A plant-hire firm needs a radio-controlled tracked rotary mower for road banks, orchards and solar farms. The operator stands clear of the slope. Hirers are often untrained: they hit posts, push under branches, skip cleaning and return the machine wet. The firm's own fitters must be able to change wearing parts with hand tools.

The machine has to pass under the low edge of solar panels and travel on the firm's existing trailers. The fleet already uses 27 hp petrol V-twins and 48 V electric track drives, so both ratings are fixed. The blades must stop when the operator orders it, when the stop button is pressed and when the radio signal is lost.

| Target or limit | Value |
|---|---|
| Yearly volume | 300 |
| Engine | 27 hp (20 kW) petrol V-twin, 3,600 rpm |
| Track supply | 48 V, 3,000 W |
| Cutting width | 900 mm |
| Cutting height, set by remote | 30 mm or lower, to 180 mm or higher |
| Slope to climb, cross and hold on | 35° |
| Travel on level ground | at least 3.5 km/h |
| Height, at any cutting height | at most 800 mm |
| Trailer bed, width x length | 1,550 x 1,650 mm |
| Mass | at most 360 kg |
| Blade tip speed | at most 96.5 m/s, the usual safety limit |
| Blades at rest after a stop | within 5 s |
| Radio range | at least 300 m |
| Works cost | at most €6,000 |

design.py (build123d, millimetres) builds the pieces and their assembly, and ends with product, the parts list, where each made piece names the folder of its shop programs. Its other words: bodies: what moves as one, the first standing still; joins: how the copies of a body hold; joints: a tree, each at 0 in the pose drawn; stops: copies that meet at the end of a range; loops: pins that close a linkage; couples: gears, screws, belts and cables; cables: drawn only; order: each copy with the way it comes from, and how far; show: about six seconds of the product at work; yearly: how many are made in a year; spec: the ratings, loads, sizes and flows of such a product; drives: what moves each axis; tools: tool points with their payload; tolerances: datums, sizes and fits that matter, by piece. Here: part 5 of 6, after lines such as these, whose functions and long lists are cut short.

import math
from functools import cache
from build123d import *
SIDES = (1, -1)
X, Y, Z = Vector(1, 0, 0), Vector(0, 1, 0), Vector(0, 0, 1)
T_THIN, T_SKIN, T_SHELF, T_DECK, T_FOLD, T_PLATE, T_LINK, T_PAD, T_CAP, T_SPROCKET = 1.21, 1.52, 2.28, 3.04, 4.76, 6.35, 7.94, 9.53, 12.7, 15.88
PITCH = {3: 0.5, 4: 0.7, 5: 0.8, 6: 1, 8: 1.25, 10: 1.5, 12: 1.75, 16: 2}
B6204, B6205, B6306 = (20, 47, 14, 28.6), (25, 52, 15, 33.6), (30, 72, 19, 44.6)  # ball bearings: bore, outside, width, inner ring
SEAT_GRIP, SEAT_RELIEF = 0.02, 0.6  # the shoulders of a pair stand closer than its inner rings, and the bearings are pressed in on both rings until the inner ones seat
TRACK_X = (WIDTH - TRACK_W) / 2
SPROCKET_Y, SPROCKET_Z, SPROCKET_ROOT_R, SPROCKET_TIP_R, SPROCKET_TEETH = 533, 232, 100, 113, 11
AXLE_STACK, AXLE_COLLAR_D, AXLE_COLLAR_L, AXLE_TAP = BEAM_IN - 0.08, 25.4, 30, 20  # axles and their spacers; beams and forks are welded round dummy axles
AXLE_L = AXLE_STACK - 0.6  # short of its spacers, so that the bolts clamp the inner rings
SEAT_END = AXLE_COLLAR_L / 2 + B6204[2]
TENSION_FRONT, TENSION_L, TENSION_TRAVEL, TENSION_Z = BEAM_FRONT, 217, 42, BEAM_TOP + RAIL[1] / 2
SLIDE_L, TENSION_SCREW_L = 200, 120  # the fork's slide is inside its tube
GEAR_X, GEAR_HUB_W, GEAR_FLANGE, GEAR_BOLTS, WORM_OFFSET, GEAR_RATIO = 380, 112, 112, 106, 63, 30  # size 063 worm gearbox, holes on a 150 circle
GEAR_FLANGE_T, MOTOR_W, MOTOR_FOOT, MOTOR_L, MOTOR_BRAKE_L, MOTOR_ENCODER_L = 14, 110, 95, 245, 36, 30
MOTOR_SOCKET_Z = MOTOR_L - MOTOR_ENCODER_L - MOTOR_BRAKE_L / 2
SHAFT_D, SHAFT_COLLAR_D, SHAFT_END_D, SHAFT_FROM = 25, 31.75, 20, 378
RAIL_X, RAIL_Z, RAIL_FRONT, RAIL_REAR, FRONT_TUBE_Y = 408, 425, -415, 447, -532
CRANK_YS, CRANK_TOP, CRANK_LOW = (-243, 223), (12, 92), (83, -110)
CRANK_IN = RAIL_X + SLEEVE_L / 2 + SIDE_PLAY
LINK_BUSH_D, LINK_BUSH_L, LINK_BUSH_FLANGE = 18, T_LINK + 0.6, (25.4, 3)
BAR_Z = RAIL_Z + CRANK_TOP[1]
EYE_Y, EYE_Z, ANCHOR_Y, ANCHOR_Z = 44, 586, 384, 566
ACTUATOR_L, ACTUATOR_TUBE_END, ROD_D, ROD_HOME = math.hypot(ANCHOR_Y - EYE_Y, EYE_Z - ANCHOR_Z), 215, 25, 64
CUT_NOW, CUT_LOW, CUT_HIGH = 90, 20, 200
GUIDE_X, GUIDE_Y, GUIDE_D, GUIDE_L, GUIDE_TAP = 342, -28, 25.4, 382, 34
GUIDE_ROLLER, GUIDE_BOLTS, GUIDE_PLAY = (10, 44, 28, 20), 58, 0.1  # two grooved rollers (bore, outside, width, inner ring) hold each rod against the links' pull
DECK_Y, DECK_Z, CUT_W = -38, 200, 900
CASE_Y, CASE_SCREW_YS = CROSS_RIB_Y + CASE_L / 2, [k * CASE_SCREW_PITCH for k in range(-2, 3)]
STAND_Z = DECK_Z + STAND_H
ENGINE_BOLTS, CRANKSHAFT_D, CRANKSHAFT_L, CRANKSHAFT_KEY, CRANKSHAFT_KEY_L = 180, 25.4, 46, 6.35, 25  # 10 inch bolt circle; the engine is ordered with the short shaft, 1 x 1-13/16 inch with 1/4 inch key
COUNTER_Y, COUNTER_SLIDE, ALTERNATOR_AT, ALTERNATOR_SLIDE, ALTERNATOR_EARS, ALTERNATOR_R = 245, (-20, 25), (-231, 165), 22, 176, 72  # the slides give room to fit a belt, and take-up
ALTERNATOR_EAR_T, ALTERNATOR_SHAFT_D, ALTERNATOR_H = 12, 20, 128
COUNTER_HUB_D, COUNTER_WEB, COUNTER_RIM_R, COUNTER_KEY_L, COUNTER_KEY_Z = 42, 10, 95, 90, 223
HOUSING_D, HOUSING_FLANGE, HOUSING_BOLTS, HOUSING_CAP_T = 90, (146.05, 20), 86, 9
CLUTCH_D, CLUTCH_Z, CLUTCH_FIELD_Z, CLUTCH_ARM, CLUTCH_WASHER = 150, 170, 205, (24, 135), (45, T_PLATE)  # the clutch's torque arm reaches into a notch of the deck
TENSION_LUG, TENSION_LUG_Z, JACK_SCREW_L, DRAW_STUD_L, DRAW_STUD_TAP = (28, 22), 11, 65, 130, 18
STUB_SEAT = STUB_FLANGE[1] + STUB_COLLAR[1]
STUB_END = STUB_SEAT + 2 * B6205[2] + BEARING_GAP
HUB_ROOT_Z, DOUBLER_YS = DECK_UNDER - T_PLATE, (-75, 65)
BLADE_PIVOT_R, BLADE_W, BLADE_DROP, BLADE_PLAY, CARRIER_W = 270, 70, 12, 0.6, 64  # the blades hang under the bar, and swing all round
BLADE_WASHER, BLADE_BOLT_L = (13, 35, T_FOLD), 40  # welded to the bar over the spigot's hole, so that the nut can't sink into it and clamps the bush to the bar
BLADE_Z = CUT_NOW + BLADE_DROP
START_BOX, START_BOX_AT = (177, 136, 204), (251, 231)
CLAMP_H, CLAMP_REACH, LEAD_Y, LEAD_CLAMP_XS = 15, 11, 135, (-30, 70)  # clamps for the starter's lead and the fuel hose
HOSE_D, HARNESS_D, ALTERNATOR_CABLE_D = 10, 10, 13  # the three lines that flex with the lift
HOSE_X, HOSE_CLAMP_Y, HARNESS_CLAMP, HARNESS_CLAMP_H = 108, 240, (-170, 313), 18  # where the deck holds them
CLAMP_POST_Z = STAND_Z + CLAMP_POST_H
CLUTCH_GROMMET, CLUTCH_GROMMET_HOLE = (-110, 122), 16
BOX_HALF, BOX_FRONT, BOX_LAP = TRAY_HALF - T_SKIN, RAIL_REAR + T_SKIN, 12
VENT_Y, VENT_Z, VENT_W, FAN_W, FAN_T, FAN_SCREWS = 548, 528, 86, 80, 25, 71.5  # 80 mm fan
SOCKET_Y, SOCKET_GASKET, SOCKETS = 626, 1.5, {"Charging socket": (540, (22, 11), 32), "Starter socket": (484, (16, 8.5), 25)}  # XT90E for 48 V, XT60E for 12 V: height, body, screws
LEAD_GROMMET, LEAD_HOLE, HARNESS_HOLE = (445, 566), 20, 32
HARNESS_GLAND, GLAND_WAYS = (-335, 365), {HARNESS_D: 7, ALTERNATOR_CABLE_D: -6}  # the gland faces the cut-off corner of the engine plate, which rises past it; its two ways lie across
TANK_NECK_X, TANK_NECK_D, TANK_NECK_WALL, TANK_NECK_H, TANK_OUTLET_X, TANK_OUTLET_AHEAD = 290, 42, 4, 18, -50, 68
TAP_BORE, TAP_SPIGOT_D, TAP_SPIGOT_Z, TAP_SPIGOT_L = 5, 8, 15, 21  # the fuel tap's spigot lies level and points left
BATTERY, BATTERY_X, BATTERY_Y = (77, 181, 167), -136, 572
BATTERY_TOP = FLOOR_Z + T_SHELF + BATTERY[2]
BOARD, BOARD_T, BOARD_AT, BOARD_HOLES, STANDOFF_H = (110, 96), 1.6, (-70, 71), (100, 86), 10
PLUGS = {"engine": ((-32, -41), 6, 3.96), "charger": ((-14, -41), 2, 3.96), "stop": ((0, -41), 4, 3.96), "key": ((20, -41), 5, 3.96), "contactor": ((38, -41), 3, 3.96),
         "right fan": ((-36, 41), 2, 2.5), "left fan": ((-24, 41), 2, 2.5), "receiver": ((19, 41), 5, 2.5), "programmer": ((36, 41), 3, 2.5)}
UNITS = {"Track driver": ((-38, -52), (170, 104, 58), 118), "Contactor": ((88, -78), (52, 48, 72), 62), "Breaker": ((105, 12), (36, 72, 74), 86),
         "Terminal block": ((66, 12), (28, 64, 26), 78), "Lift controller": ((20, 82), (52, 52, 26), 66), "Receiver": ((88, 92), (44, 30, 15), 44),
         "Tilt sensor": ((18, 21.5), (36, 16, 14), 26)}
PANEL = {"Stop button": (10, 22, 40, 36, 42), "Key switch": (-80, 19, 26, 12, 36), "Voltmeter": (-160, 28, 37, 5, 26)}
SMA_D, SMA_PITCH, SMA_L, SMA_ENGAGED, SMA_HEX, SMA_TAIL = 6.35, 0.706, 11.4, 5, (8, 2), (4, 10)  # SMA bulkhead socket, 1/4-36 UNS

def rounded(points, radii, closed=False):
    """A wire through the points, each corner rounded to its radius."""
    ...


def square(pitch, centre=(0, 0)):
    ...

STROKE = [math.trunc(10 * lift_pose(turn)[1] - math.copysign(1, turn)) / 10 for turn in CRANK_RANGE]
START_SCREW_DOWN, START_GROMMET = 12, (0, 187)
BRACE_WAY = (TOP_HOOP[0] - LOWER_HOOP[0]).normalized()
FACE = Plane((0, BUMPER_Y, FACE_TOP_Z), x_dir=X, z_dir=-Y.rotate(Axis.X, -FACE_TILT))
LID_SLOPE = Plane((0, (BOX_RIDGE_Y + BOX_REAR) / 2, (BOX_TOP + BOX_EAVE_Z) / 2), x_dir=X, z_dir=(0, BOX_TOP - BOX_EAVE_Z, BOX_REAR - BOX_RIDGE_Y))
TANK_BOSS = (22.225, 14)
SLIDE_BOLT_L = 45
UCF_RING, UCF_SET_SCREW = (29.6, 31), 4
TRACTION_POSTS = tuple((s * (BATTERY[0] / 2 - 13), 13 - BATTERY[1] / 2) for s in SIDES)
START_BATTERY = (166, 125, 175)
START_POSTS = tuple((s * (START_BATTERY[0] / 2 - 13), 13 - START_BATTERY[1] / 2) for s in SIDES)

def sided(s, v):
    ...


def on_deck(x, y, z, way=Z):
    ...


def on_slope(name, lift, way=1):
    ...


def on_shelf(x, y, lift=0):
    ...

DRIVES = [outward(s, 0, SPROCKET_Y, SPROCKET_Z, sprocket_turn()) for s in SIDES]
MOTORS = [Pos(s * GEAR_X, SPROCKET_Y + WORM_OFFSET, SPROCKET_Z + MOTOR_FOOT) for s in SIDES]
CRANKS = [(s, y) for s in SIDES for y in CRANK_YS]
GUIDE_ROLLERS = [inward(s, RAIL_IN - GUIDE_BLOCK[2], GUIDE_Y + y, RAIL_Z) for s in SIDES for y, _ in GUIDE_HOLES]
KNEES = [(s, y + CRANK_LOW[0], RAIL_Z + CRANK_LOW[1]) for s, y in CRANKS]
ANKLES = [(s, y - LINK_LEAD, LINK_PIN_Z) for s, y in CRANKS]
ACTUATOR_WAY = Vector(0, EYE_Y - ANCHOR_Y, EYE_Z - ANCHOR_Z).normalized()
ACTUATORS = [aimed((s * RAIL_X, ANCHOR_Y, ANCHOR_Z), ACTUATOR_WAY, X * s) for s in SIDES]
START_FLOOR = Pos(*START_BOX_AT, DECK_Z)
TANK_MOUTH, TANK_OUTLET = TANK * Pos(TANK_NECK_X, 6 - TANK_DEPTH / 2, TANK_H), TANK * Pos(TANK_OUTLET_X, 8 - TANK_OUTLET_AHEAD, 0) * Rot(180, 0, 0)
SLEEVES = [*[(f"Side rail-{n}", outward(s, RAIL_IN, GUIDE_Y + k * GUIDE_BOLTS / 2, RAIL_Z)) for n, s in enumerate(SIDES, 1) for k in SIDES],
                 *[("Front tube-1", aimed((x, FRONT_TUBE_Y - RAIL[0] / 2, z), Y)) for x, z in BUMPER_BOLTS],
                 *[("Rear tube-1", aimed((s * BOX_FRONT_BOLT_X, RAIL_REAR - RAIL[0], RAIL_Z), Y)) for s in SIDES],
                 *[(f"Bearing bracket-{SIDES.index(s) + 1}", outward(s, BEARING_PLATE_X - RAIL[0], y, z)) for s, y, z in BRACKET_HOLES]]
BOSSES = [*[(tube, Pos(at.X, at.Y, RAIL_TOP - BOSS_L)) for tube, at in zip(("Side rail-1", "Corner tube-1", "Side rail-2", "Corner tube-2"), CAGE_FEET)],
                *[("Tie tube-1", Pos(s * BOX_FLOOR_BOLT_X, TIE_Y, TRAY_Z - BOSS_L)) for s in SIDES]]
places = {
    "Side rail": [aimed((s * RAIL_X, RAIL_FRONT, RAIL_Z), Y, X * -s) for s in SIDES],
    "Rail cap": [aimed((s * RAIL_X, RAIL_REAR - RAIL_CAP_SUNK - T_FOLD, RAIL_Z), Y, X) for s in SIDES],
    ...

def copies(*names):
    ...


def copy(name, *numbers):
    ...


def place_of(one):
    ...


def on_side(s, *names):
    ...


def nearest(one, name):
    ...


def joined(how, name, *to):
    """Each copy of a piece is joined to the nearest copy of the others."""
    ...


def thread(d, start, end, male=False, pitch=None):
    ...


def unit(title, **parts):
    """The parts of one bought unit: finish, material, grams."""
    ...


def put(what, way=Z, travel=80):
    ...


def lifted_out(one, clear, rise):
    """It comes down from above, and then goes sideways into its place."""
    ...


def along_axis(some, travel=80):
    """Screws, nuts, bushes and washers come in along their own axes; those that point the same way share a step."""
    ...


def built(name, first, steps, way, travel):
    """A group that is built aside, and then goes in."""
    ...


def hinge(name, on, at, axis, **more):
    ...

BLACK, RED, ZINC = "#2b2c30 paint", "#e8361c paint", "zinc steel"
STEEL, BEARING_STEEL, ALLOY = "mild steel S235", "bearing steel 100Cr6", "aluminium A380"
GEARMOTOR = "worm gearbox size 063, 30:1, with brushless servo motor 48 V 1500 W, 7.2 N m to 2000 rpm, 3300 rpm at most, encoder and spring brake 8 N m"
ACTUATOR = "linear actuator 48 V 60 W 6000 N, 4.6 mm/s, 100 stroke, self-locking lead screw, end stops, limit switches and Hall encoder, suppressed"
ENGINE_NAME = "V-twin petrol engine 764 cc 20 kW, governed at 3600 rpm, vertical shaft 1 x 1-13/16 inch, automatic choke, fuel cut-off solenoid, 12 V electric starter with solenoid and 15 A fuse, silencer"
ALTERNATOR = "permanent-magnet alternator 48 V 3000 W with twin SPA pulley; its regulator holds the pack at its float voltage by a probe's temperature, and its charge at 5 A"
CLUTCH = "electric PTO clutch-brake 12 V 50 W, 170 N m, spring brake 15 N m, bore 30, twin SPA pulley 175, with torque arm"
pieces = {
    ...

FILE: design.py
    **{name: {"bought": size} for name, size in {
        "Tension screw": f"ISO4017 M16x{TENSION_SCREW_L}", "Tension lock nut": "ISO4035 M16", "Rod bolt": "ISO4017 M16x30 thread lock", "Rod stud": "ROD M16x55 thread lock", "Skirt bolt": "ISO4017 M6x20", "Insert set screw": "ISO4026 M6x5",
        "Blade bolt": f"ISO4017 M12x{BLADE_BOLT_L} 10.9", "Jack screw": f"ISO4017 M8x{JACK_SCREW_L}", "Jack lock nut": "ISO4035 M8", "Draw stud": f"ROD M8x{DRAW_STUD_L} thread lock", "Slide washer": "ISO7089 M10", "Case nut": "CLINCH M6",
        "Pivot washer": "ISO7089 M16", "Rod washer": "ISO7089 M16", "Bar washer": "ISO7089 M12", "Battery box screw": "ISO7045 M4x8 nylon patch", "Unit screw": "ISO7045 M4x8 nylon patch", "Clamp screw": "ISO7045 M4x20 nylon patch",
        "Harness clamp screw": "ISO7045 M4x25 nylon patch", "Fan screw": "ISO7045 M4x35", "Socket screw": "ISO7045 M3x12", "Board screw": "ISO7045 M3x10 nylon patch", "Shelf nut": "CLINCH M4", "Battery box nut": "CLINCH M4",
        "Clinch nut": "CLINCH M6", "Guard nut": "CLINCH M6", "Standoff": f"STANDOFF M3x{STANDOFF_H}"}.items()},
    **unit("sealed ball bearing 6204-2RS C3", Wheel_bearing_inner_ring=("steel", BEARING_STEEL, 35), Wheel_bearing_outer_ring=("steel", BEARING_STEEL, 70)),
    **unit("sealed ball bearing 6205-2RS C3", Stub_bearing_inner_ring=("steel", BEARING_STEEL, 45), Stub_bearing_outer_ring=("steel", BEARING_STEEL, 85)),
    **unit("sealed ball bearing 6306-2RS C3", Counter_bearing_inner_ring=("steel", BEARING_STEEL, 125), Counter_bearing_outer_ring=("steel", BEARING_STEEL, 225)),
    **unit("U-groove track roller 10 x 44 x 28 for a 25.4 rod, on sealed ball bearings", Guide_roller_inner_ring=("steel", BEARING_STEEL, 45), Guide_roller_wheel=("steel", BEARING_STEEL, 150)),
    **unit("end cover seal 72 x 9", Housing_cap=("black rubber", "rubber NBR", 35)),
    "Slide bolt": {"bought": f"DIN 603 M10x{SLIDE_BOLT_L} carriage bolt 8.8", "finish": ZINC, "material": "bolt steel 23MnB4", "threads": [thread(10, (0, 0, -19), (0, 0, -SLIDE_BOLT_L), True)]},
    "Crankshaft bolt": {"bought": "7/16-20 UNF x 1-1/8 hexagon bolt grade 8, thread lock", "finish": ZINC, "material": "bolt steel 23MnB4", "threads": [thread(11.11, (0, 0, 0), (0, 0, -28), True, 1.27)]},
    "Pivot bush": {"bought": "sintered bronze bush 16 x 20 x 40", "finish": "bronze", "material": "sintered bronze"},
    "Bar bush": {"bought": "sintered bronze bush 12 x 16 x 40", "finish": "bronze", "material": "sintered bronze"},
    "Pivot clip": {"bought": "spring cotter R-clip 2 for a 16 pin", "finish": ZINC, "material": "spring steel", "flexible": True},
    "Bar clip": {"bought": "spring cotter R-clip 2 for a 12 pin", "finish": ZINC, "material": "spring steel", "flexible": True},
    "Drive key": {"bought": "parallel key DIN 6885 A 8 x 7 x 45", "finish": "steel", "material": "steel C45"},
    "Counter key": {"bought": f"parallel key DIN 6885 A 8 x 7 x {COUNTER_KEY_L}", "finish": "steel", "material": "steel C45"},
    "Engine key": {"bought": f"parallel key 6.35 x 6.35 x {CRANKSHAFT_KEY_L}", "finish": "steel", "material": "steel C45"},
    **unit("rubber track 180 x 60 x 49, steel cords and inserts", Rubber_track=("#3c3d42 rubber", "rubber NR", 18000)),
    **unit(GEARMOTOR, Gearbox_case=("black paint", ALLOY, 3000), Gearbox_flange=("black paint", ALLOY, 700), Gearbox_worm_wheel=("bronze", "phosphor bronze", 2000), Track_motor_stator=("black paint", ALLOY, 5300), Track_motor_rotor=("steel", "steel C45", 2800)),
    **unit("sealed flange ball bearing UCF204", Flange_bearing_housing=("black paint", "cast iron", 500), Flange_bearing_insert=("steel", BEARING_STEEL, 100)),
    **unit(ACTUATOR, Lift_actuator_case=("#303136 plastic", "PA6-GF30", 1470), Lift_actuator_tube=("aluminium", "aluminium 6063-T6", 290), Lift_actuator_rod=("aluminium", "stainless steel 304", 500),
           Lift_actuator_wiper_cap=("#303136 plastic", "PA6-GF30", 15), Lift_actuator_motor_cap=("aluminium", ALLOY, 45)),
    **unit(ENGINE_NAME, Engine_block=("aluminium", ALLOY, 21000), Engine_crankshaft=("steel", "alloy steel 42CrMo4", 11000), Engine_shroud=("#46474b plastic", "PP-GF30", 1400), Engine_air_cleaner=("#505155 plastic", "PP-GF30", 500),
           Engine_fan_ring=("#e8361c plastic", "PP-GF30", 60), Engine_fan_grille=("#505155 plastic", "PP-GF30", 80), Engine_starter=("black paint", STEEL, 2600), Engine_silencer=("black paint", "stainless steel 430", 3500),
           Engine_valve_cover=("aluminium", ALLOY, 250), Engine_fuel_pump=("black plastic", "PA6-GF30", 300), Engine_dipstick_tube=("black plastic", "PA6-GF30", 100),
           Engine_dipstick=("#f0d020 plastic", "PA6", 40), Engine_oil_filter=("#f0d020 paint", STEEL, 300), Engine_pump_bolt=(ZINC, "bolt steel 23MnB4", 3.5)),
    **unit(ALTERNATOR, Alternator_case=("black paint", ALLOY, 4400), Alternator_rotor=("steel", "steel C45", 2200), Alternator_pulley=(ZINC, "cast iron", 1300)),
    **unit(CLUTCH, Clutch_field=(ZINC, STEEL, 1900), Clutch_rotor=(ZINC, STEEL, 4100)),
    **unit("V-belt XPA 1307, matched", Upper_belt=("black rubber", "rubber CR", 145)),
    **unit("V-belt XPA 1120, matched", Lower_belt=("black rubber", "rubber CR", 125)),
    **unit("sealed lead-acid battery 12 V 20 Ah", Traction_battery=("#1f5f5f plastic", "ABS", 6000)),
    **unit("sealed lead-acid starter battery 12 V 24 Ah", Starter_battery=("black plastic", "ABS", 7500)),
    **unit("self-adhesive foam pad 110 x 60 x 45", Battery_pad=("black foam", "foam", 15)),
    **unit("self-adhesive foam strip 290 x 36 x 12", Strap_pad=("black foam", "foam", 15)),
    **unit("self-adhesive foam strip 290 x 14 x 3", Tray_pad=("black foam", "foam", 2)),
    **unit("self-adhesive foam strip 90 x 36 x 3", Strap_leg_pad=("black foam", "foam", 2)),
    **unit("self-adhesive foam pad 100 x 80 x 5", Wall_pad=("black foam", "foam", 5)),
    **unit("rubber grommet for a 20 hole in 2.3 sheet", Battery_grommet=("black rubber", "rubber EPDM", 3)),
    **unit("membrane grommet for a 32 hole in 1.5 sheet", Lead_grommet=("black rubber", "rubber EPDM", 7)),
    **unit("cable gland M32 x 1.5 with a two-hole insert", Harness_gland=("black plastic", "PA6 V0", 28), Harness_gland_nut=("black plastic", "PA6 V0", 5)),
    **unit("line clamp for 10", Hose_clamp=("black plastic", "PA6", 5)),
    **unit("twin cable clamp for 10 and 13", Harness_clamp=("black plastic", "PA6", 8)),
    **unit("line clamp for 6.5", Lead_clamp=("black plastic", "PA6", 5)),
    **unit("rubber grommet for a 16 hole in 8 plate", Clutch_grommet=("black rubber", "rubber EPDM", 3)),
    **unit("self-adhesive seal of closed-cell NBR foam 4.5 thick, cut to the lid's rim", Lid_seal=("black foam", "foam", 25)),
    **unit("filter mat of open-cell foam, 74 x 2.5", Vent_filter=("black foam", "foam", 1)),
    **unit("fan 80 x 25, 12 V 2 W", Fan=("black plastic", "PBT-GF30 V0", 80)),
    **unit("panel socket XT90E, 40 A, with dust cap", Charging_socket=("#f0d020 plastic", "PA6 V0", 15), Charging_socket_cap=("black rubber", "silicone", 2.5)),
    **unit("panel socket XT60E, 30 A, with dust cap", Starter_socket=("#f0d020 plastic", "PA6 V0", 8), Starter_socket_cap=("black rubber", "silicone", 1.5)),
    **unit("two-channel brushless servo driver 48 V, 2 x 50 A, 100 A peak, supply limited to 110 A, with brake outputs and programmable inputs", Track_driver=("black anodised aluminium", "aluminium 6063-T6", 1300)),
    **unit("main contactor 48 V 200 A, coil 12 V", Contactor=("black plastic", "PA6-GF30 V0", 400)),
    **unit("two-pole DC circuit breaker 125 A", Breaker=("white plastic", "PA6 V0", 300)),
    **unit("fused terminal block 150 A, with ways of 70, 10, 7.5 and 1 A", Terminal_block=("light grey plastic", "PA6 V0", 120)),
    **unit("two-channel synchronising actuator controller 48 V 2 x 5 A, with height output", Lift_controller=("black plastic", "ABS V0", 90)),
    **unit("radio receiver 2.4 GHz, 8 channels, 600 m, 5 V, with lead for an outside antenna", Receiver=("black plastic", "ABS", 20)),
    **unit("tilt sensor with gyroscope, 60 degrees either way, 5 V, output 0.5 to 4.5 V", Tilt_sensor=("black plastic", "PA6-GF30", 20)),
    **unit("emergency stop button 22 mm, two normally closed contacts", Stop_button=("red plastic", "PA6 V0", 60), Stop_button_nut=("black plastic", "PA6 V0", 3)),
    **unit("key switch 19 mm, 12 V 10 A: off, on, and a second contact that springs back for the reset", Key_switch=("chrome", "zinc", 45), Key_switch_nut=("chrome", "zinc", 4)),
    **unit("round panel voltmeter 12 to 60 V", Voltmeter=("black plastic", "ABS V0", 25), Voltmeter_nut=("black plastic", "ABS V0", 3)),
    **unit("outside stub antenna 2.4 GHz with SMA plug", Antenna=("black plastic", "TPE", 6)),
    **unit("SMA bulkhead socket with sealing ring and coaxial lead", SMA_socket=("steel", "stainless steel 304", 4), Antenna_nut=("steel", "stainless steel 304", 0.4)),
    **unit("fuel cap M42 x 1.5 with gasket, two-way vent that opens at 7 kPa, and roll-over valve", Fuel_cap=("black plastic", "PA6", 25)),
    **unit("angle fuel tap M10 x 1 with swivel nut, strainer and sealing ring", Fuel_tap=("zinc steel", "zinc", 50)),
}
for name, threads in {
    "Axle": [thread(10, Z * (s * AXLE_L / 2), Z * (s * (AXLE_L / 2 - AXLE_TAP))) for s in SIDES],
    "Tension cap": [thread(16, Z * 0, Z * T_SPROCKET)],
    "Jack lug": [thread(8, Z * 0, Z * T_PAD)],
    "Counter housing": [thread(8, (0, HOUSING_FLANGE[0] / 2, TENSION_LUG_Z), (0, HOUSING_FLANGE[0] / 2 - DRAW_STUD_TAP, TENSION_LUG_Z))],
    "Guide rod": [thread(16, Z * 0, Z * GUIDE_TAP), thread(16, Z * GUIDE_L, Z * (GUIDE_L - GUIDE_TAP))],
    "Flange bearing insert": [thread(6, (0, UCF_RING[0] / 2, UCF_SET_SCREW), (0, SHAFT_END_D / 2, UCF_SET_SCREW))],
    "Engine block": [thread(10, (x, y, 0), (x, y, 26)) for x, y in square(ENGINE_BOLTS)],
    "Engine crankshaft": [thread(11.11, Z * -CRANKSHAFT_L, Z * (28 - CRANKSHAFT_L), pitch=1.27)],
    "Harness gland": [thread(HARNESS_HOLE, Z * 0, Z * -10, True, 1.5)],
    "Harness gland nut": [thread(HARNESS_HOLE, Z * 0, Z * 6, pitch=1.5)],
    "Tank neck": [thread(TANK_NECK_D, Z * TANK_NECK_H, Z * 8, True, 1.5)],
    "Fuel cap": [thread(TANK_NECK_D, Z * -10, Z * 0, pitch=1.5)],
    "Tank boss": [thread(10, Z * TANK_BOSS[1], Z * 0, pitch=1)],
    "Fuel tap": [thread(10, Z * 0, Z * -10, True, 1)],
    "SMA socket": [thread(SMA_D, Z * 0, Z * SMA_L, True, SMA_PITCH)],
    "Antenna nut": [thread(SMA_D, Z * 0, Z * SMA_HEX[1], pitch=SMA_PITCH)],
    "Antenna": [thread(SMA_D, Z * -SMA_ENGAGED, Z * 0, pitch=SMA_PITCH)],
    **{name: [thread(size[1], Z * 0, Z * -9, True, 1)] for name, size in PANEL.items()},
    **{f"{name} nut": [thread(size[1], Z * 0, Z * 4, pitch=1)] for name, size in PANEL.items()},
}.items():
    pieces[name]["threads"] = threads

ENGINE_PARTS = copies("Engine block", "Engine shroud", "Engine air cleaner", "Engine fan ring", "Engine fan grille", "Engine starter", "Engine fuel pump", "Engine dipstick tube", "Engine silencer", "Engine valve cover", "Engine dipstick", "Engine oil filter", "Engine pump bolt")
ACTUATOR_PARTS = ("Lift actuator case", "Lift actuator tube", "Lift actuator wiper cap", "Lift actuator motor cap")

bodies = {
    "chassis": [],
    "deck": ENGINE_PARTS + copies("Deck top", "Left side rim", "Right side rim", "Deck rib", "Nose rim", "Nose skirt", "Nose strip", "Tail rim", "Cross rib", "Case wall", "Case floor", "Case nut", "Case screw", "Skirt bolt", "Skirt nut",
                                  "Deck lug", "Deck doubler", "Silencer guard", "Guard bolt", "Guard nut", "Engine post", "Engine plate", "Post bolt", "Belt wall", "Belt guard", "Belt guard bolt", "Engine bolt",
                                  "Stub axle", "Stub spacer", "Stub screw", "Stub bearing inner ring", "Counter housing", "Housing cap", "Counter bearing outer ring", "Clutch field", "Clutch grommet",
                                  "Draw lug", "Draw stud", "Draw nut", "Jack lug", "Jack screw", "Jack lock nut", "Alternator case", "Slide bolt", "Slide washer", "Slide nut", "Upper belt", "Lower belt",
                                  "Battery box wall", "Battery box lid", "Battery box screw", "Starter battery", "Battery pad", "Battery grommet", "Guide rod", "Rod foot", "Rod bolt", "Rod stud", "Rod washer",
                                  "Rod nut", "Lug bolt", "Lug nut", "Spindle screw", "Clamp post", "Hose clamp", "Lead clamp", "Harness clamp", "Clamp screw", "Harness clamp screw", "Battery box nut", "Wall pad") + copy("Link bush", 5, 6, 7, 8) + copy("End washer", 3),
    "crankshaft": copies("Engine crankshaft", "Engine key", "Engine pulley", "Crankshaft bolt") + copy("End washer", 4),
    "countershaft": copies("Countershaft", "Counter bearing inner ring", "Counter spacer", "Counter key", "Counter pulley", "Clutch rotor", "Clutch washer", "Clutch bolt"),
    "alternator": copies("Alternator rotor", "Alternator pulley"),
    "cutter": copies("Cutter hub", "Blade carrier bar", "Hub cap", "Carrier bolt", "Blade bush", "Blade bolt", "Blade washer", "Blade nut", "Stub bearing outer ring"),
    **{f"guide roller {k}": [one] for k, one in enumerate(copies("Guide roller wheel"), 1)},
    "blade 1": copy("Swing blade", 1),
    "blade 2": copy("Swing blade", 2),
}
joints = [
    {"name": "deck", "type": "slide", "on": "chassis", "moves": "deck", "axis": [0, 0, 1], "at": [0, GUIDE_Y, RAIL_Z], "range": [CUT_LOW - CUT_NOW, CUT_HIGH - CUT_NOW]},
    hinge("crankshaft", "deck", (0, DECK_Y, STAND_Z + 60), -Z),
    hinge("countershaft", "deck", (0, DECK_Y + COUNTER_Y, STAND_Z + 50), -Z),
    hinge("alternator", "deck", (ALTERNATOR_AT[0], DECK_Y + ALTERNATOR_AT[1], STAND_Z), -Z),
    hinge("cutter", "deck", (0, DECK_Y, HUB_ROOT_Z - 50), -Z),
    *[hinge(f"blade {k}", "cutter", (s * BLADE_PIVOT_R, DECK_Y, BLADE_Z), Z) for k, s in ((1, 1), (2, -1))],
    *[hinge(f"guide roller {k}", "chassis", (at * Pos(0, 0, GUIDE_ROLLER[2] / 2)).position, X) for k, at in enumerate(GUIDE_ROLLERS, 1)],
]
couples = [
    {"follows": "countershaft", "drive": "crankshaft", "between": ["Counter pulley-1", "Engine pulley-1"], "belt": "Upper belt-1"},
    {"follows": "cutter", "drive": "countershaft", "between": ["Cutter hub-1", "Clutch rotor-1"], "belt": "Lower belt-1"},  # with the clutch engaged
    {"follows": "alternator", "drive": "crankshaft", "between": ["Alternator pulley-1", "Engine pulley-1"], "belt": "Upper belt-1"},
    *[{"follows": f"guide roller {k}", "drive": "deck", "between": [one, nearest(one, "Guide rod")], "friction": True} for k, one in enumerate(copies("Guide roller wheel"), 1)],
]
drives = [{"joint": "crankshaft", "by": ["Engine block-1", "Engine crankshaft-1"], "rated": 48, "peak": 53, "speed": 21600}]
loops, stops = [], []
TENSION_TURNS = 360 * TENSION_TRAVEL / PITCH[16]
for n, (side, s) in enumerate((("left", 1), ("right", -1)), 1):
    x, track = s * TRACK_X, f"Rubber track-{n}"
    bodies[f"{side} sprocket"] = on_side(s, "Gearbox worm wheel", "Drive shaft", "Drive key", "Sprocket hub", "Sprocket", "Flange bearing insert", "Insert set screw")
    bodies[f"{side} motor"] = copy("Track motor rotor", n)
    ends = (15 + 2 * n, 16 + 2 * n)
    bodies[f"{side} fork"] = on_side(s, "Fork slide", "Slide plug", "Fork back", "Fork cheek") + copy("Axle", 8 + n) + copy("Axle spacer", *ends) + copy("Axle bolt", *ends) + copy("Wheel bearing inner ring", *ends)
    bodies[f"{side} tension screw"] = on_side(s, "Tension screw")
    joints += [
        hinge(f"{side} sprocket", "chassis", (x, SPROCKET_Y, SPROCKET_Z), X),
        hinge(f"{side} motor", "chassis", MOTORS[n - 1].position, Z),
        {"name": f"{side} fork", "type": "slide", "on": "chassis", "moves": f"{side} fork", "axis": [0, 1, 0], "at": [x, TENSION_FRONT + 80, TENSION_Z], "range": [0, TENSION_TRAVEL],
         "after": {f"{side} tension screw": TENSION_TURNS}, "holds_by": [f"Slide plug-{n}", f"Tension screw-{n}"]},
        {"name": f"{side} tension screw", "type": "screw", "on": "chassis", "moves": f"{side} tension screw", "axis": [0, 1, 0], "at": [x, TENSION_FRONT + TENSION_L, TENSION_Z], "pitch": PITCH[16], "range": [0, TENSION_TURNS]},
    ]
    stops.append({"joint": f"{side} fork", "at": TENSION_TRAVEL, "between": [f"Fork back-{n}", f"Tension tube-{n}"]})
    couples.append({"follows": f"{side} motor", "drive": f"{side} sprocket", "ratio": GEAR_RATIO, "between": [f"Track motor rotor-{n}", f"Gearbox worm wheel-{n}"], "unit": True})
    drives.append({"joint": f"{side} sprocket", "by": [f"Track motor stator-{n}", f"Track motor rotor-{n}"], "rated": 160, "peak": 240, "speed": 660, "brake": True})
    wheels = [(f"{side} roller {k + 1}", "chassis", f"Track roller-{4 * n - 3 + k}", 8 * n - 7 + 2 * k) for k in range(4)]
    for name, carrier, wheel, ring_no in wheels + [(f"{side} idler", f"{side} fork", f"Idler-{n}", ends[0]), (f"{side} top roller", "chassis", f"Top roller-{n}", 19 + 2 * n)]:
        bodies[name] = [wheel, *copy("Wheel bearing outer ring", ring_no, ring_no + 1)]
        joints.append(hinge(name, carrier, place_of(wheel).position, X))
        couples.append({"follows": name, "drive": f"{side} sprocket", "between": [wheel, f"Sprocket-{n}"], "belt": track})

    bodies[f"{side} actuator"] = on_side(s, *ACTUATOR_PARTS)
    bodies[f"{side} lift"] = copy("Lift actuator rod", n)
    bodies[f"{side} bar"] = on_side(s, "Coupling bar", "Bar sleeve", "Bar bush", "Clevis cheek", "Clevis pin") + [f"{name}-{4 + n}" for name in ("Bar washer", "Bar clip")]
    for k, end in ((2 * n - 1, "front"), (2 * n, "rear")):
        bodies[f"{side} {end} crank"] = [f"{name}-{k}" for name in ("Lift crank", "Pivot pin", "Pivot washer", "Pivot clip", "Bar pin", "Bar washer", "Bar clip", "Link bush", "Knee bolt", "Knee nut")]
        bodies[f"{side} {end} link"] = copy("Drop link", k)
        link_x = s * (CRANK_IN - LINK_BUSH_L / 2)
        joints += [hinge(f"{side} {end} crank", "chassis", (s * RAIL_X, CRANKS[k - 1][1], RAIL_Z), X), hinge(f"{side} {end} link", f"{side} {end} crank", (link_x, *KNEES[k - 1][1:]), X)]
        loops.append({"between": [f"{side} {end} link", "deck"], "at": [link_x, *ANKLES[k - 1][1:]], "axis": [1, 0, 0]})
    joints += [
        hinge(f"{side} bar", f"{side} front crank", (s * RAIL_X, CRANK_YS[0] + CRANK_TOP[0], BAR_Z), X),
        hinge(f"{side} actuator", "chassis", (s * RAIL_X, ANCHOR_Y, ANCHOR_Z), X),  # the anchor's lock nut is run up snug, and leaves the eye free
        {"name": f"{side} lift", "type": "slide", "on": f"{side} actuator", "moves": f"{side} lift", "axis": list(ACTUATOR_WAY), "at": list((ACTUATORS[n - 1] * Pos(0, 0, ACTUATOR_TUBE_END)).position), "range": STROKE},
    ]
    loops += [{"between": [f"{side} bar", f"{side} rear crank"], "at": [s * RAIL_X, CRANK_YS[1] + CRANK_TOP[0], BAR_Z], "axis": [1, 0, 0]},
              {"between": [f"{side} lift", f"{side} bar"], "at": [s * RAIL_X, EYE_Y, EYE_Z], "axis": [1, 0, 0]}]
    drives.append({"joint": f"{side} lift", "by": [f"Lift actuator case-{n}", f"Lift actuator rod-{n}"], "rated": 6000, "peak": 6000, "speed": 4.6, "brake": True})  # its brake is the self-locking screw

# Welds are MIG fillets. The box's wall is TIG welded to its tray all along the lap, and the tray's corners are welded shut; the tank is TIG welded and leak-tested.
joins = [
    *joined("weld", "Corner tube", "Side rail", "Front tube"), *joined("weld", "Side rail", "Rear tube"), *joined("weld", "Rail cap", "Side rail"), *joined("weld", "Front leg", "Side rail"), *joined("weld", "Rear leg", "Side rail"),
    *joined("weld", "Left beam half", "Right beam half"), *[[f"{leg}-{n}", half, "weld"] for n, half in ((1, "Right beam half-1"), (2, "Left beam half-2")) for leg in ("Front leg", "Rear leg")],
    *joined("weld", "Pivot sleeve", "Side rail"), *joined("weld", "Post plate", "Post web"), *[[one, f"Side rail-{n}", "weld"] for n, s in ((1, 1), (2, -1)) for one in on_side(s, "Post plate")],
    *[[one, tube, "weld"] for one, (tube, _) in zip(copies("Crush sleeve", "Tapped boss"), SLEEVES + BOSSES)],
    *joined("weld", "Leg sleeve", "Rear leg"), *joined("weld", "Left drive plate", "Rear leg", "Tie tube"), *joined("weld", "Right drive plate", "Rear leg", "Tie tube"),
    *joined("weld", "Tension tube", "Left beam half", "Right beam half", "Tension cap"), *joined("weld", "Top roller post", "Left beam half", "Right beam half", "Top roller axle"),
    ["Bearing bracket-1", "Left beam half-1", "weld"], ["Bearing bracket-2", "Right beam half-2", "weld"],
    *joined("weld", "Fork slide", "Fork back", "Slide plug"), *joined("weld", "Fork cheek", "Fork back"), *joined("weld", "Sprocket", "Sprocket hub"), *joined("weld", "Blade washer", "Blade carrier bar"),
    *joined("weld", "Bar sleeve", "Coupling bar"), *joined("weld", "Clevis cheek", "Coupling bar"),
    *[[one, "Deck top-1", "weld"] for one in copies("Left side rim", "Right side rim", "Deck rib", "Nose rim", "Tail rim", "Cross rib", "Case wall", "Deck doubler", "Rod foot", "Engine post", "Belt wall", "Battery box wall")],
    *[[one, f"{side} side rim-1", "weld"] for side, s in (("Left", 1), ("Right", -1)) for one in on_side(s, "Deck lug") + copies("Nose rim", "Tail rim", "Cross rib")], ["Battery box wall-1", "Battery box wall-2", "weld"],
    *joined("weld", "Case wall", "Cross rib", "Tail rim", "Deck doubler"), *joined("weld", "Deck rib", "Cross rib"), *joined("weld", "Draw lug", "Engine plate"), *joined("weld", "Jack lug", "Engine plate"), *joined("weld", "Clamp post", "Engine plate"),
    *[[one, f"{side} cage rail-1", "weld"] for side, s in (("Left", 1), ("Right", -1)) for one in copies("Front crossbar", "Rear crossbar") + on_side(s, "Cage stub", "Cage rear foot")], *joined("weld", "Cage stub", "Cage front foot"),
    *joined("weld", "Bumper brace", "Bumper top hoop", "Bumper lower hoop"), *joined("weld", "Bumper upright", "Bumper top hoop", "Bumper lower hoop"), *joined("weld", "Bumper face hoop", "Bumper top hoop", "Face plate"),
    *[[f"Tube cap-{k + 1}", tube, "weld"] for k, tube in enumerate(("Bumper top hoop-1", "Bumper brace-1", "Bumper top hoop-1", "Bumper brace-2"))],
    *joined("weld", "Box tray", "Box wall", "Shelf", "Battery tray"), *joined("weld", "Lid tab", "Box lid"), *joined("weld", "Lid lip", "Box lid"),
    *joined("weld", "Tank end", "Tank shell", "Tank back"), *joined("weld", "Tank shell", "Tank back", "Tank neck", "Tank boss"),
    *joined("press", "Pivot bush", "Pivot sleeve"), *joined("press", "Bar bush", "Bar sleeve"), *joined("press", "Pivot pin", "Lift crank"),
    *[[f"Bar pin-{k}", f"Lift crank-{k}", "press"] for k in range(1, 5)], ["Clevis pin-1", "Clevis cheek-1", "press"], ["Clevis pin-2", "Clevis cheek-3", "press"],
    *[[f"Wheel bearing outer ring-{k + 1}", wheel, "press"] for k, wheel in enumerate(one for one in copies("Track roller", "Idler", "Top roller") for _ in SIDES)],
    *joined("press", "Lift actuator tube", "Lift actuator case", "Lift actuator wiper cap"), *joined("press", "Lift actuator motor cap", "Lift actuator case"),
    *joined("press", "Stub bearing outer ring", "Cutter hub"), *joined("press", "Counter bearing outer ring", "Counter housing"), *joined("press", "Housing cap", "Counter housing"),
    *[[one, f"Case wall-{k // len(CASE_SCREW_YS) + 1}", "press"] for k, one in enumerate(copies("Case nut"))],
    *[[f"Clinch nut-{k + 1}", f"{host}-1", "press"] for k, host in enumerate(["Box wall"] * 2 + ["Box tray"] * 2 + ["Lid lip"] * 2 + ["Box wall"] * 4 + ["Box tray"] * 2)],
    *joined("press", "Guard nut", "Silencer guard"), *joined("press", "Standoff", "Shelf"), *joined("press", "Shelf nut", "Shelf"), *[[f"Battery box nut-{k}", f"Battery box wall-{k}", "press"] for k in (1, 2)],
    *joined("clamp", "Pivot clip", "Pivot pin"), *[[clip, one, "clamp"] for clip, one in zip(copies("Bar clip"), copies("Bar pin", "Clevis pin"))],
    *joined("snap", "Clutch grommet", "Engine plate"), *joined("glue", "Lid seal", "Box lid"), *joined("glue", "Drive collar", "Box tray"),
    *joined("snap", "Lead grommet", "Box wall"), ["Battery grommet-1", "Battery box wall-1", "snap"], *joined("glue", "Battery pad", "Battery box lid"), *joined("glue", "Strap pad", "Battery strap"),
    *joined("glue", "Strap leg pad", "Battery strap"), *joined("glue", "Tray pad", "Battery tray"), *[[f"Wall pad-{k + 1}", f"Battery box wall-{k // 2 + 1}", "glue"] for k in range(4)],
]


def bearing(kind, k):
    return [f"{kind} bearing outer ring-{k}", f"{kind} bearing inner ring-{k}"]


def wheel_steps(k, wheel, way):
    """A wheel gets its bearings, axle and spacers on the press, and is bolted between its cheeks."""
    steps = [put(bearing("Wheel", 2 * k - 1), X), put(f"Axle-{k}", -X, 120), put(bearing("Wheel", 2 * k), -X), *along_axis(copy("Axle spacer", 2 * k - 1, 2 * k))]
    return [*built(f"wheel {k}", wheel, steps, way, 160), *along_axis(copy("Axle bolt", 2 * k - 1, 2 * k))]


def clips(kind, *numbers):
    return [*along_axis(copy(f"{kind} washer", *numbers), 20), *[put(one, Plane(place_of(one)).y_dir, 32) for one in copy(f"{kind} clip", *numbers)]]


def wound(one):
    return {"put": [one], "in_place": "wound"}


# Each weldment is finished and powder coated before anything is glued or bolted to it; the steps leave the coating out
order = [{"put": ["Rear tube-1"]}, put("Side rail-1", X), put("Side rail-2", -X), put(copies("Rail cap"), Y, 30), put(copies("Corner tube"), -Y), put("Front tube-1", -Y), *along_axis(copies("Pivot sleeve")), put(copies("Front leg", "Rear leg"), -Z)]
for n, s in ((1, 1), (2, -1)):
    order += built(f"post {n}", f"Post web-{n}", [put(f"Post plate-{2 * n - 1}", X), put(f"Post plate-{2 * n}", -X)], Z, 60)
    order += built(f"track frame {n}", f"Left beam half-{n}", [put(f"Right beam half-{n}", -X), put(on_side(s, "Tension tube", "Top roller post", "Bearing bracket")), put(f"Tension cap-{n}", Y), put(f"Top roller axle-{n}", X * s)], X * s, 150)
order += [put(copies("Left drive plate", "Right drive plate"), Y), put("Tie tube-1", Z), *along_axis(copies("Crush sleeve", "Leg sleeve", "Tapped boss"), 55), *along_axis(copies("Pivot bush"))]
for k in range(1, 9):
    order += wheel_steps(k, f"Track roller-{k}", -Z)
for n, s in ((1, 1), (2, -1)):
    out = X * s
    order += built(f"fork {n}", f"Fork back-{n}", [put(f"Fork slide-{n}", Y), put(f"Slide plug-{n}", Y), put(f"Fork cheek-{2 * n - 1}", X), put(f"Fork cheek-{2 * n}", -X), *wheel_steps(8 + n, f"Idler-{n}", -Y)], -Y, 220)
    order += built(f"tension screw {n}", f"Tension screw-{n}", [put(f"Tension lock nut-{n}", -Y, 90)], Y, 80)
    order += built(f"top roller {n}", f"Top roller-{n}", [put(bearing("Wheel", 19 + 2 * n), out), put(bearing("Wheel", 20 + 2 * n), out)], out, 80) + [put(f"End washer-{n}", out), put(f"Axle bolt-{20 + n}", out)]
    order += built(f"outer bearing {n}", f"Bearing plate-{n}", [put(on_side(s, "Flange bearing housing", "Flange bearing insert"), -out), put(on_side(s, "Bearing bolt"), out), put(on_side(s, "Bearing nut"), -out)], out, 80)
    order += [put(on_side(s, "Bracket bolt"), out), put(on_side(s, "Bracket nut"), -out, 20), *built(f"sprocket {n}", f"Sprocket hub-{n}", [put(f"Sprocket-{n}", out)], Y, 200)]
    order += built(f"shaft {n}", f"Drive shaft-{n}", [put(on_side(s, "Drive key"), Plane(DRIVES[n - 1]).x_dir, 20)], -out, 200) + [put(f"Insert set screw-{n}", Z, 20)]
    order += [put(on_side(s, "Gearbox case", "Gearbox flange", "Gearbox worm wheel", "Track motor stator", "Track motor rotor"), -out, 120), put(on_side(s, "Gearbox bolt"), out, 40), *[lifted_out(one, -out * 20, 300) for one in on_side(s, "Gearbox nut")[:2]], put(on_side(s, "Gearbox nut")[2:], -out, 25)]
    order += [put(f"Guide block-{n}", -out, 60), put(on_side(s, "Guide bolt"), out, 130), *[put([f"Guide roller wheel-{k}", f"Guide roller inner ring-{k}"], -out, 60) for k in (2 * n - 1, 2 * n)]]
    order += [put(f"Guide strap-{n}", -out, 30), put(on_side(s, "Guide nut"), -out, 30)]
countershaft = [put(bearing("Counter", 1)), put("Counter spacer-1", -Z, 100), put(bearing("Counter", 2), -Z), put("Countershaft-1", Z, 230), put("Housing cap-1"), put("Counter key-1", X, 15)]
power_pack = [
    put(copies("Draw lug", "Jack lug", "Clamp post"), Z, 30), put("Clutch grommet-1", Z, 20), *built("countershaft", "Counter housing-1", countershaft, Z, 120), put(copies("Alternator case", "Alternator rotor")),
    put(copies("Slide bolt"), -Z), put(copies("Slide washer"), Z, 25), put(copies("Slide nut"), Z, 25), put("Draw stud-1", Y, 140), put("Draw nut-1", Y, 50),
    *built("jack screw", "Jack screw-1", [put("Jack lock nut-1", -X, 50)], X, 45), put(copies("Hose clamp", "Lead clamp", "Harness clamp"), Z, 20), put(copies("Clamp screw", "Harness clamp screw"), Z, 30),
    put(ENGINE_PARTS + copies("Engine crankshaft"), Z, 160), put(copies("Engine bolt"), -Z), put("Engine key-1", X, 15), put("Engine pulley-1", -Z), put("End washer-4", -Z), put("Crankshaft bolt-1", -Z),
    put("Counter pulley-1", -Z, 120), put("Alternator pulley-1", -Z), *map(wound, copies("Upper belt"))]
hub = [put(bearing("Stub", 2), -Z), put("Stub spacer-1"), put(bearing("Stub", 1))]
cutter = [put(copies("Blade washer")), put(copies("Swing blade"), -Z), put(copies("Blade bush"), -Z), put(copies("Blade bolt"), -Z), put(copies("Blade nut"))]
deck = [
    put(copies("Deck doubler", "Cross rib", "Nose rim", "Tail rim"), -Z, 120), put(copies("Deck rib"), -Z),
    *[step for k, s in ((1, 1), (2, -1)) for step in built(f"case wall {k}", f"Case wall-{k}", [put(on_side(s, "Case nut"), Z, 15)], -Z, 120)],
    put(copies("Left side rim", "Right side rim"), -Z, 120), put(on_side(1, "Deck lug"), X), put(on_side(-1, "Deck lug"), -X),
    *[step for k, s in ((1, 1), (2, -1)) for step in built(f"battery wall {k}", f"Battery box wall-{k}", [put(f"Battery box nut-{k}", X * -s, 15)], Z, 220)],
    put(copies("Rod foot", "Engine post")), put("Belt wall-1"), put(copies("Guide rod")), put(copies("Rod bolt"), -Z), put("Stub axle-1", -Z), put(copies("Spindle screw")),
    *built("power pack", "Engine plate-1", power_pack, Z, 420), put(copy("Post bolt", 2, 3, 4, 5), Z, 250),
    *[{"put": [f"Post bolt-{k}"], "path": [[0, 0, 22], [s * 150, 0, 0], [0, 0, 400]]} for k, s in ((1, -1), (6, 1))], put(copies("Clutch field", "Clutch rotor"), -Z, 120), put("Clutch washer-1", -Z), put("Clutch bolt-1", -Z),
    *built("hub", "Cutter hub-1", hub, -Z, 100), put("End washer-3", -Z), put("Stub screw-1", -Z), *map(wound, copies("Lower belt")), put("Case floor-1", -Z), put(copies("Case screw"), -Z),
    put("Belt guard-1", (Y - X).normalized(), 40), *along_axis(copies("Belt guard bolt"), 15),
    *built("cutter", "Blade carrier bar-1", cutter, -Z, 80), put("Hub cap-1", -Z), put(copies("Carrier bolt"), -Z), *built("guard", "Silencer guard-1", [put(copies("Guard nut"), Z, 15)], -Y, 140), put(copies("Guard bolt"), -Z),
    put("Nose skirt-1", -Y), put("Nose strip-1", -Y), *along_axis(copies("Skirt bolt"), 30), *along_axis(copies("Skirt nut"), 15),
    put("Battery grommet-1", -Y, 15), *[lifted_out(one, Plane(place_of(one)).z_dir * 10, 200) for one in copies("Wall pad")], put("Starter battery-1", Z, 220), *built("battery lid", "Battery box lid-1", [put("Battery pad-1", -Z)], Z, 60), *along_axis(copies("Battery box screw"), 12)]
order += built("deck", "Deck top-1", deck, -Z, 620) + [put(copies("Rod stud")), put(copies("Rod washer")), put(copies("Rod nut"))]
for n, s in ((1, 1), (2, -1)):
    out, pair = X * s, (2 * n - 1, 2 * n)
    for k in pair:
        steps = [put(f"Pivot pin-{k}", out), put(f"Drop link-{k}", -out), put(f"Link bush-{k}", -out), put(f"Knee bolt-{k}", out), put(f"Knee nut-{k}", -out)]
        order += built(f"crank {k}", f"Lift crank-{k}", steps, out, 70) + [put(f"Link bush-{4 + k}", out, 20), put(f"Lug bolt-{k}", out, 40), put(f"Lug nut-{k}", -out, 22)]
    order += clips("Pivot", *pair) + built(f"bar {n}", f"Coupling bar-{n}", [put(on_side(s, "Bar sleeve"), out), put(on_side(s, "Clevis cheek")), put(on_side(s, "Bar bush"), out)], Z, 60)
    order += [put(copy("Bar pin", *pair), out), *clips("Bar", *pair)]
box = [
    *built("shelf", "Shelf-1", [put(copies("Shelf nut", "Standoff"), -Z, 15)], Z, 180), put("Battery tray-1"), put("Box wall-1"), *along_axis(copy("Clinch nut", 1, 2, 3, 4, 7, 8, 9, 10, 11, 12), 15),
    put(copies("Lead grommet"), -Y, 15), *along_axis(copies("Tray pad"), 15), *along_axis(copies("Fan"), 40), *[put(on_side(s, "Vent filter"), X * s, 20) for s in SIDES], *along_axis(copies("Vent cover"), 40),
    *[put(copies(name, f"{name} cap"), X, 40) for name in SOCKETS],
    *along_axis(copies("Fan screw", "Socket screw"), 40), *along_axis(copies("Fan nut", "Socket nut"), 20)]
lid = [put(on_side(1, "Lid tab"), X), put(on_side(-1, "Lid tab"), -X), *built("lid lip", "Lid lip-1", [put(copy("Clinch nut", 5, 6), Y, 15)], -Z, 40), put("Lid seal-1", -Z, 260),
       *along_axis(copies(*PANEL)), *along_axis(copies(*(f"{name} nut" for name in PANEL)), 50),
       put("SMA socket-1", -LID_SLOPE.z_dir, 20), *along_axis(copies("Antenna nut"), 20), *along_axis(copies("Antenna"), 20)]
tank = [put("Tank neck-1"), put("Tank boss-1", -Z), put("Tank end-1", X), put("Tank end-2", -X), put("Tank back-1", Y), put("Fuel tap-1", -Z), put("Fuel cap-1")]
cage = [put(copies("Front crossbar", "Rear crossbar"), -X), put("Right cage rail-1", -X), put(copies("Cage stub"), -Y), put(copies("Cage front foot"), -Z), put(copies("Cage rear foot"), -Z)]
bumper = [put("Bumper brace-1", -BRACE_WAY, 40), put("Bumper brace-2", sided(-1, -BRACE_WAY), 40), *along_axis(copies("Tube cap"), 20), put("Bumper lower hoop-1", -Z), put(copies("Bumper upright"), Y), put("Bumper face hoop-1", -FACE.y_dir), put("Face plate-1", FACE.z_dir)]
order += [
    *built("box", "Box tray-1", box, Z, 320), *[lifted_out(one, Plane(place_of(one)).y_dir * 58, 320) for one in copies("Drive collar")],
    *along_axis(copies("Box bolt", "Box floor bolt"), 70), *along_axis(copies("Box nut"), 30), lifted_out("Harness gland-1", -Y * 70, 400), put("Harness gland nut-1", Y, 20),
    *[put(one, Z, 320) for one in copies("Traction battery")], *built("strap", "Battery strap-1", [put("Strap pad-1", -Z, 180), *along_axis(copies("Strap leg pad"), 15)], Z, 320), put(copy("Panel bolt", 11, 12)),
    put(copies(*UNITS, "Relay board"), Z, 320), put(copies("Unit screw", "Board screw")),
    *built("tank", "Tank shell-1", tank, Z, 240), put(copy("Panel bolt", 7, 8, 9, 10), -Y, 20)]
for n, s in ((1, 1), (2, -1)):
    order += [put(on_side(s, *ACTUATOR_PARTS, "Lift actuator rod"), Z, 120), put(f"Anchor bolt-{n}", X * s), put(f"Anchor nut-{n}", X * -s, 20), put(f"Clevis pin-{n}", X * s), *clips("Bar", 4 + n)]
order += [
    *built("cage", "Left cage rail-1", cage, Z, 360), put(copies("Cage front bolt"), Z, 28), *along_axis(copies("Cage rear bolt"), 55), *along_axis(copies("Cage rear nut"), 20),
    *built("lid", "Box lid-1", lid, Z, 280), *along_axis(copy("Panel bolt", 1, 2, 3, 4), 20), *[{"put": [f"Panel bolt-{k}"], "path": [[0, -12, 0], [s * 90, 0, 0]]} for k, s in ((5, 1), (6, -1))],
    *built("bumper", "Bumper top hoop-1", bumper, -Y, 100), put(copies("Bumper bolt"), Y, 55), wound("Rubber track-1"), wound("Rubber track-2")]


def station(body, at, way):
    return [body, [round(v, 2) for v in at], [round(v, 4) for v in way]]


def route(d, body, *corners):
    """Points of a cable on one body: straight runs between corners that are rounded to three diameters."""
    points = [Vector(c) for c in corners]
    run = rounded(points, [0, *[3 * d + 1] * (len(points) - 2), 0]).order_edges()
    return [station(body, run[0] @ 0, run[0] % 0), *(station(body, edge @ 1, edge % 1) for edge in run)]


def bow(start, leave, end, arrive, reach):
    """A line's free length from a hold on the deck to one on the chassis: a curve that swells with its reach from either hold."""
    curve = Edge.make_bezier(start, start + leave * reach, end - arrive * reach, end)
    return [station(body, curve @ share, curve % share) for body, share in (("deck", 0.33), ("chassis", 0.67))]


def cable(d, colour, *routes):
    return {"d": d, "finish": f"{colour} rubber", "through": [station for stations in routes for station in stations]}


def above(point, z):
    return Vector(point.X, point.Y, z)


def arch(d, colour, start, end, z, *between):
    """A lead in the box that rises from one terminal to the height z, and drops to another."""
    return cable(d, colour, route(d, "chassis", start, above(start, z), *((x, y, z) for x, y in between), above(end, z), end))


def lead(d, colour, corners, end):
    """A lead in the box that follows the corners, and drops to a terminal."""
    return cable(d, colour, route(d, "chassis", *corners, above(end, Vector(corners[-1]).Z), end))


def terminal(name, x, y, sunk=0):
    (middle_x, middle_y), size, _ = UNITS[name]
    return on_shelf(middle_x + x, middle_y + y, size[2] - sunk).position


def plug(name):
    (x, y), poles, pitch = PLUGS[name]
    return on_shelf(BOARD_AT[0] + x - (poles - 1) * pitch / 2, BOARD_AT[1] + y, STANDOFF_H - T_SHELF + BOARD_T).position


def post(k, pole):
    return (places["Traction battery"][k] * Pos(*TRACTION_POSTS[pole < 0], BATTERY[2] - 9)).position


def panel_lead(name, d, end, depth=None):
    back = on_slope(name, -depth if depth else T_SKIN - PANEL[name][4]).position
    return lead(d, "black", [back, back - LID_SLOPE.z_dir * (4 * d + 4)], end)


def deck_to_box(d, side, on_the_deck, in_the_box):
    """A cable that runs to its side of the twin clamp, bows freely to the gland, and rises in the box to pass over the batteries."""
    x, y, z = HARNESS_GLAND[0] + GLAND_WAYS[d], DECK_Y + HARNESS_CLAMP[1] + side * CLAMP_REACH, CLAMP_POST_Z + HARNESS_CLAMP_H / 2
    clamp, gland, riser = Vector(HARNESS_CLAMP[0] - 7, y, z), Vector(x, RAIL_REAR - 24, HARNESS_GLAND[1]), RISER_YS[d]
    return cable(d, "black", route(d, "deck", *on_the_deck(y, z), clamp), bow(clamp, -X, gland, Y, BOW_REACH[d]),
                 route(d, "chassis", gland, (x, riser, gland.Z), (x, riser, OVER_BATTERIES), *in_the_box(riser)))


def starter_lead(s, colour, *corners):
    start = (START_FLOOR * Pos(*START_POSTS[s < 0], START_BATTERY[2] - 9)).position
    x, z = START_BOX_AT[0] + s * 3.4, DECK_Z + START_GROMMET[1]
    return cable(6.5, colour, route(6.5, "deck", start, above(start, z), (x, start.Y + 6, z), (x, 120, z), *corners))


# Supply rails, and what hangs on them:
# 48 V pack, four 12 V 20 Ah blocks in series, 110 A at most: 16 mm2 leads to the two-pole 125 A breaker and the fused terminal block.
#   The alternator (55 A, 2 x 10 mm2 through the gland), the upper charging socket (XT90, 2 x 0.75 mm2) and the voltmeter end on its 70, 7.5 and 1 A ways.
#   The regulator's probe, a shunt and a thermistor on the pack's minus terminal, has its own cores in the alternator's cable.
# 48 V switched, from the block through the main contactor: the track driver, and through the block's 10 A way the lift controller.
#   Each track motor: a 4 x 6 mm2 lead from its channel of the track driver (48 A, 72 A peak; from the supply 36 A, 55 A at most), and an 8-core lead for its encoder and its spring brake.
#   Each lift actuator: a 6-core lead (motor 2 A, Hall encoder) from its channel of the lift controller, through a grommet beside its post.
# 12 V, starter battery, charged by the engine's own coil or the lower socket (XT60, 5 A fuse on the board): 16 mm2 leads to the starter's solenoid and the engine block (150 A for seconds).
#   From the engine's 15 A fuse a 6-core harness (12 V, earth, start, clutch, ignition stop, fuel solenoid) brings it to the relay board: 10 A fuse, key switch, five relays, and the fans, one blowing in and one out.
#   The clutch (4 A) has a 2-core lead from the harness's plug at the starter. Clutch and fuel solenoid need current to run: a lost plug or a broken core brakes the blades and starves the engine.
#   Harness, alternator cable and fuel hose each swing in a level quarter bow between a clamp on the deck and the chassis, with slack for the whole lift
#   One contact of the stop button breaks the supply of clutch and contactor, the other drops the holding relay and with it the fuel solenoid and all relays: the brakes close, and the ignition is earthed.
#   When the button is let go all stays off, until the key is turned on to its reset; the controller sees the stop, and waits for fresh commands.
# 5 V from the board's regulator, 0.1 A: its controller and the receiver, whose channels go to the board, the track driver and the lift controller.
# 5 V from the track driver: the tilt sensor. By its signal and the lift controller's height output the driver blocks forward travel on steep climbs; a sensor signal outside 0.5 to 4.5 V blocks it too, and a lost height signal counts as a raised deck.
CLAMPED_Z, OVER_BATTERIES, RISER_YS = STAND_Z + CLAMP_H / 2, BATTERY_TOP + 20, {HARNESS_D: 528, ALTERNATOR_CABLE_D: 512}
BOW_REACH, HOSE_BOW_REACH = {HARNESS_D: 125, ALTERNATOR_CABLE_D: 135}, 150
ALTERNATOR_TOP = on_deck(*ALTERNATOR_AT, STAND_Z + ALTERNATOR_H).position
HOSE_HOLD, HOSE_END = on_deck(HOSE_X, HOSE_CLAMP_Y + 7, CLAMP_POST_Z + CLAMP_H / 2).position, (TANK_OUTLET * Pos(TAP_SPIGOT_L, 0, TANK_BOSS[1] + TAP_SPIGOT_Z)).position
cables = [
    *[cable(7, "red", route(7, "chassis", post(k, 1), post(k + 1, -1))) for k in range(3)],
    arch(7, "red", post(3, 1), terminal("Breaker", -9, -29, 24), 515),
    arch(7, "black", post(0, -1), terminal("Breaker", 9, -29, 24), 530),
    arch(7, "red", terminal("Breaker", -9, 29, 24), terminal("Terminal block", -7, 8), 420),
    arch(7, "black", terminal("Breaker", 9, 29, 24), terminal("Terminal block", -7, 24), 432),
    arch(7, "red", terminal("Terminal block", 7, -24), terminal("Contactor", 14, 0), 440),
    arch(7, "red", terminal("Contactor", -14, 0), terminal("Track driver", 60, 20), 425),
    arch(7, "black", terminal("Terminal block", -7, -8), terminal("Track driver", 50, 35), 412),
    arch(7, "red", terminal("Contactor", -14, 0), terminal("Terminal block", 0, -16), 452),
    arch(3, "red", terminal("Terminal block", 0, 16), terminal("Lift controller", 20, -22), 398),
    arch(3, "black", terminal("Terminal block", 7, 24), terminal("Lift controller", 10, -22), 385),
    arch(4, "black", plug("contactor"), terminal("Contactor", 0, 18, 10), 458),
    arch(3.5, "grey", plug("receiver"), terminal("Receiver", -18, 12), 372),
    arch(3, "grey", terminal("Receiver", -8, 12), terminal("Lift controller", 20, 22), 364),
    arch(3, "grey", terminal("Receiver", -8, -12), terminal("Track driver", 20, 48), 395),
    arch(3, "grey", terminal("Tilt sensor", 14, 0), terminal("Track driver", 70, 40), 395),
    arch(3, "grey", terminal("Lift controller", 0, -22), terminal("Track driver", 40, 40), 402),
    panel_lead("Stop button", 5, plug("stop")),
    panel_lead("Key switch", 5, plug("key")),
    panel_lead("Voltmeter", 4, terminal("Terminal block", 7, 8)),
    panel_lead("Antenna", 2, terminal("Receiver", 18, -12), SMA_HEX[1] + SMA_TAIL[1]),
    *[lead(4, "black", [(BOX_HALF + SOCKET_GASKET - 16, SOCKET_Y, z), (441, SOCKET_Y, z), (441, 659, z), (330, 659, z), (290, 659, 470)], end) for (z, _, _), end in zip(SOCKETS.values(), (terminal("Terminal block", 7, -8), plug("charger")))],
    starter_lead(1, "red", (165, DECK_Y + LEAD_Y, CLAMPED_Z), (-70, DECK_Y + LEAD_Y, CLAMPED_Z), (-88, 88, 395), (-168, 28, 395)),
    starter_lead(-1, "black", (205, 95, 345), (90, 75, 345), (90, 52, STAND_Z + 40)),
    cable(5, "black", route(5, "deck", (-CLUTCH_D / 2, DECK_Y + COUNTER_Y, 211), (CLUTCH_GROMMET[0], DECK_Y + COUNTER_Y - 25, 211), (CLUTCH_GROMMET[0], DECK_Y + CLUTCH_GROMMET[1], 211),
                            (CLUTCH_GROMMET[0], DECK_Y + CLUTCH_GROMMET[1], 340), (-150, 41, 340))),
    deck_to_box(HARNESS_D, 1, lambda y, z: [(-155, 46, 365), (-100, 120, 365), (-100, y, z)],
                lambda y: [(-60, y, OVER_BATTERIES), above(plug("engine"), OVER_BATTERIES), plug("engine")]),
    deck_to_box(ALTERNATOR_CABLE_D, -1, lambda y, z: [ALTERNATOR_TOP, above(ALTERNATOR_TOP, 442), (-120, y, 442), (-120, y, z)],
                lambda y: [(-60, y, OVER_BATTERIES), above(terminal("Terminal block", -7, -24), OVER_BATTERIES), terminal("Terminal block", -7, -24)]),
    arch(3, "grey", post(0, -1), terminal("Terminal block", 0, -28), 545),
    # The engine's charging leads, the fuel hose, and the fuel solenoid's lead with its connector
    cable(3, "red", route(3, "deck", (156, -20, 496), (190, -2, 500), (196, -8, 440), (185, -30, 425), (185, -30, STAND_Z + 130))),
    cable(3, "black", route(3, "deck", (158, -12, 478), (198, 22, 470), (198, 0, 428), (195, -34, 425), (195, -34, STAND_Z + 130))),
    cable(HOSE_D, "black", route(HOSE_D, "deck", (217, -21, 370), (217, 30, 370), (217, 85, 318), (HOSE_X, 120, 318), (HOSE_X, 170, HOSE_HOLD.Z), HOSE_HOLD),
          bow(HOSE_HOLD, Y, HOSE_END, -X, HOSE_BOW_REACH), [station("chassis", HOSE_END, -X)]),
    cable(2, "yellow", route(2, "deck", (140, 46, 480), (205, 46, 480), (205, 46, 415), (205, -17, 428), (202, -24, 428))),
    cable(8, "white", route(8, "deck", (205, 46, 470), (205, 46, 426))),
]
for n, (side, s) in enumerate((("left", 1), ("right", -1))):
    socket, (x, z) = MOTORS[n].position + Vector(0, -MOTOR_W / 2 - 1, MOTOR_SOCKET_Z), LEAD_GROMMET
    fan_top = Vector(s * (BOX_HALF - 14), VENT_Y, VENT_Z + FAN_W / 2)
    outlet, driver = (ACTUATORS[n] * Pos(28, 0, 40)).position, terminal("Lift controller", 6 * s - 10, 0)
    cables += [
        lead(11, "orange", [socket + X * (9 * s), (socket.X + 9 * s, 468, socket.Z), (144 + 150 * s, 468, socket.Z)], terminal("Track driver", 20 * s, -42)),
        lead(6, "black", [socket - X * (9 * s), (socket.X - 9 * s, 484, socket.Z), (144 + 140 * s, 484, socket.Z)], terminal("Track driver", 50 * s, -30)),
        lead(3, "black", [fan_top, above(fan_top, 590), (s * 310, VENT_Y, 590), (plug(f"{side} fan").X + 15 * s, 630, 490)], plug(f"{side} fan")),
        cable(6, "black", route(6, f"{side} actuator", outlet, outlet + X * (24 * s), outlet + Vector(24 * s, 26, 0)),
              route(6, "chassis", (s * x, 430, z), (s * x, 480, z), (s * 300, 480, z), (driver.X, 560, z), above(driver, 470), driver)),
    ]

# Bearing seats, pressed lands, and running and keyed fits: radius, places along the axis, band
WHEEL_SEAT, BOTH_SEATS, STUB_SEATS = (B6204[1] - SEAT_GRIP) / 2, [s * (SEAT_END - 7) for s in SIDES], [-STUB_SEAT - 7, 7 - STUB_END]
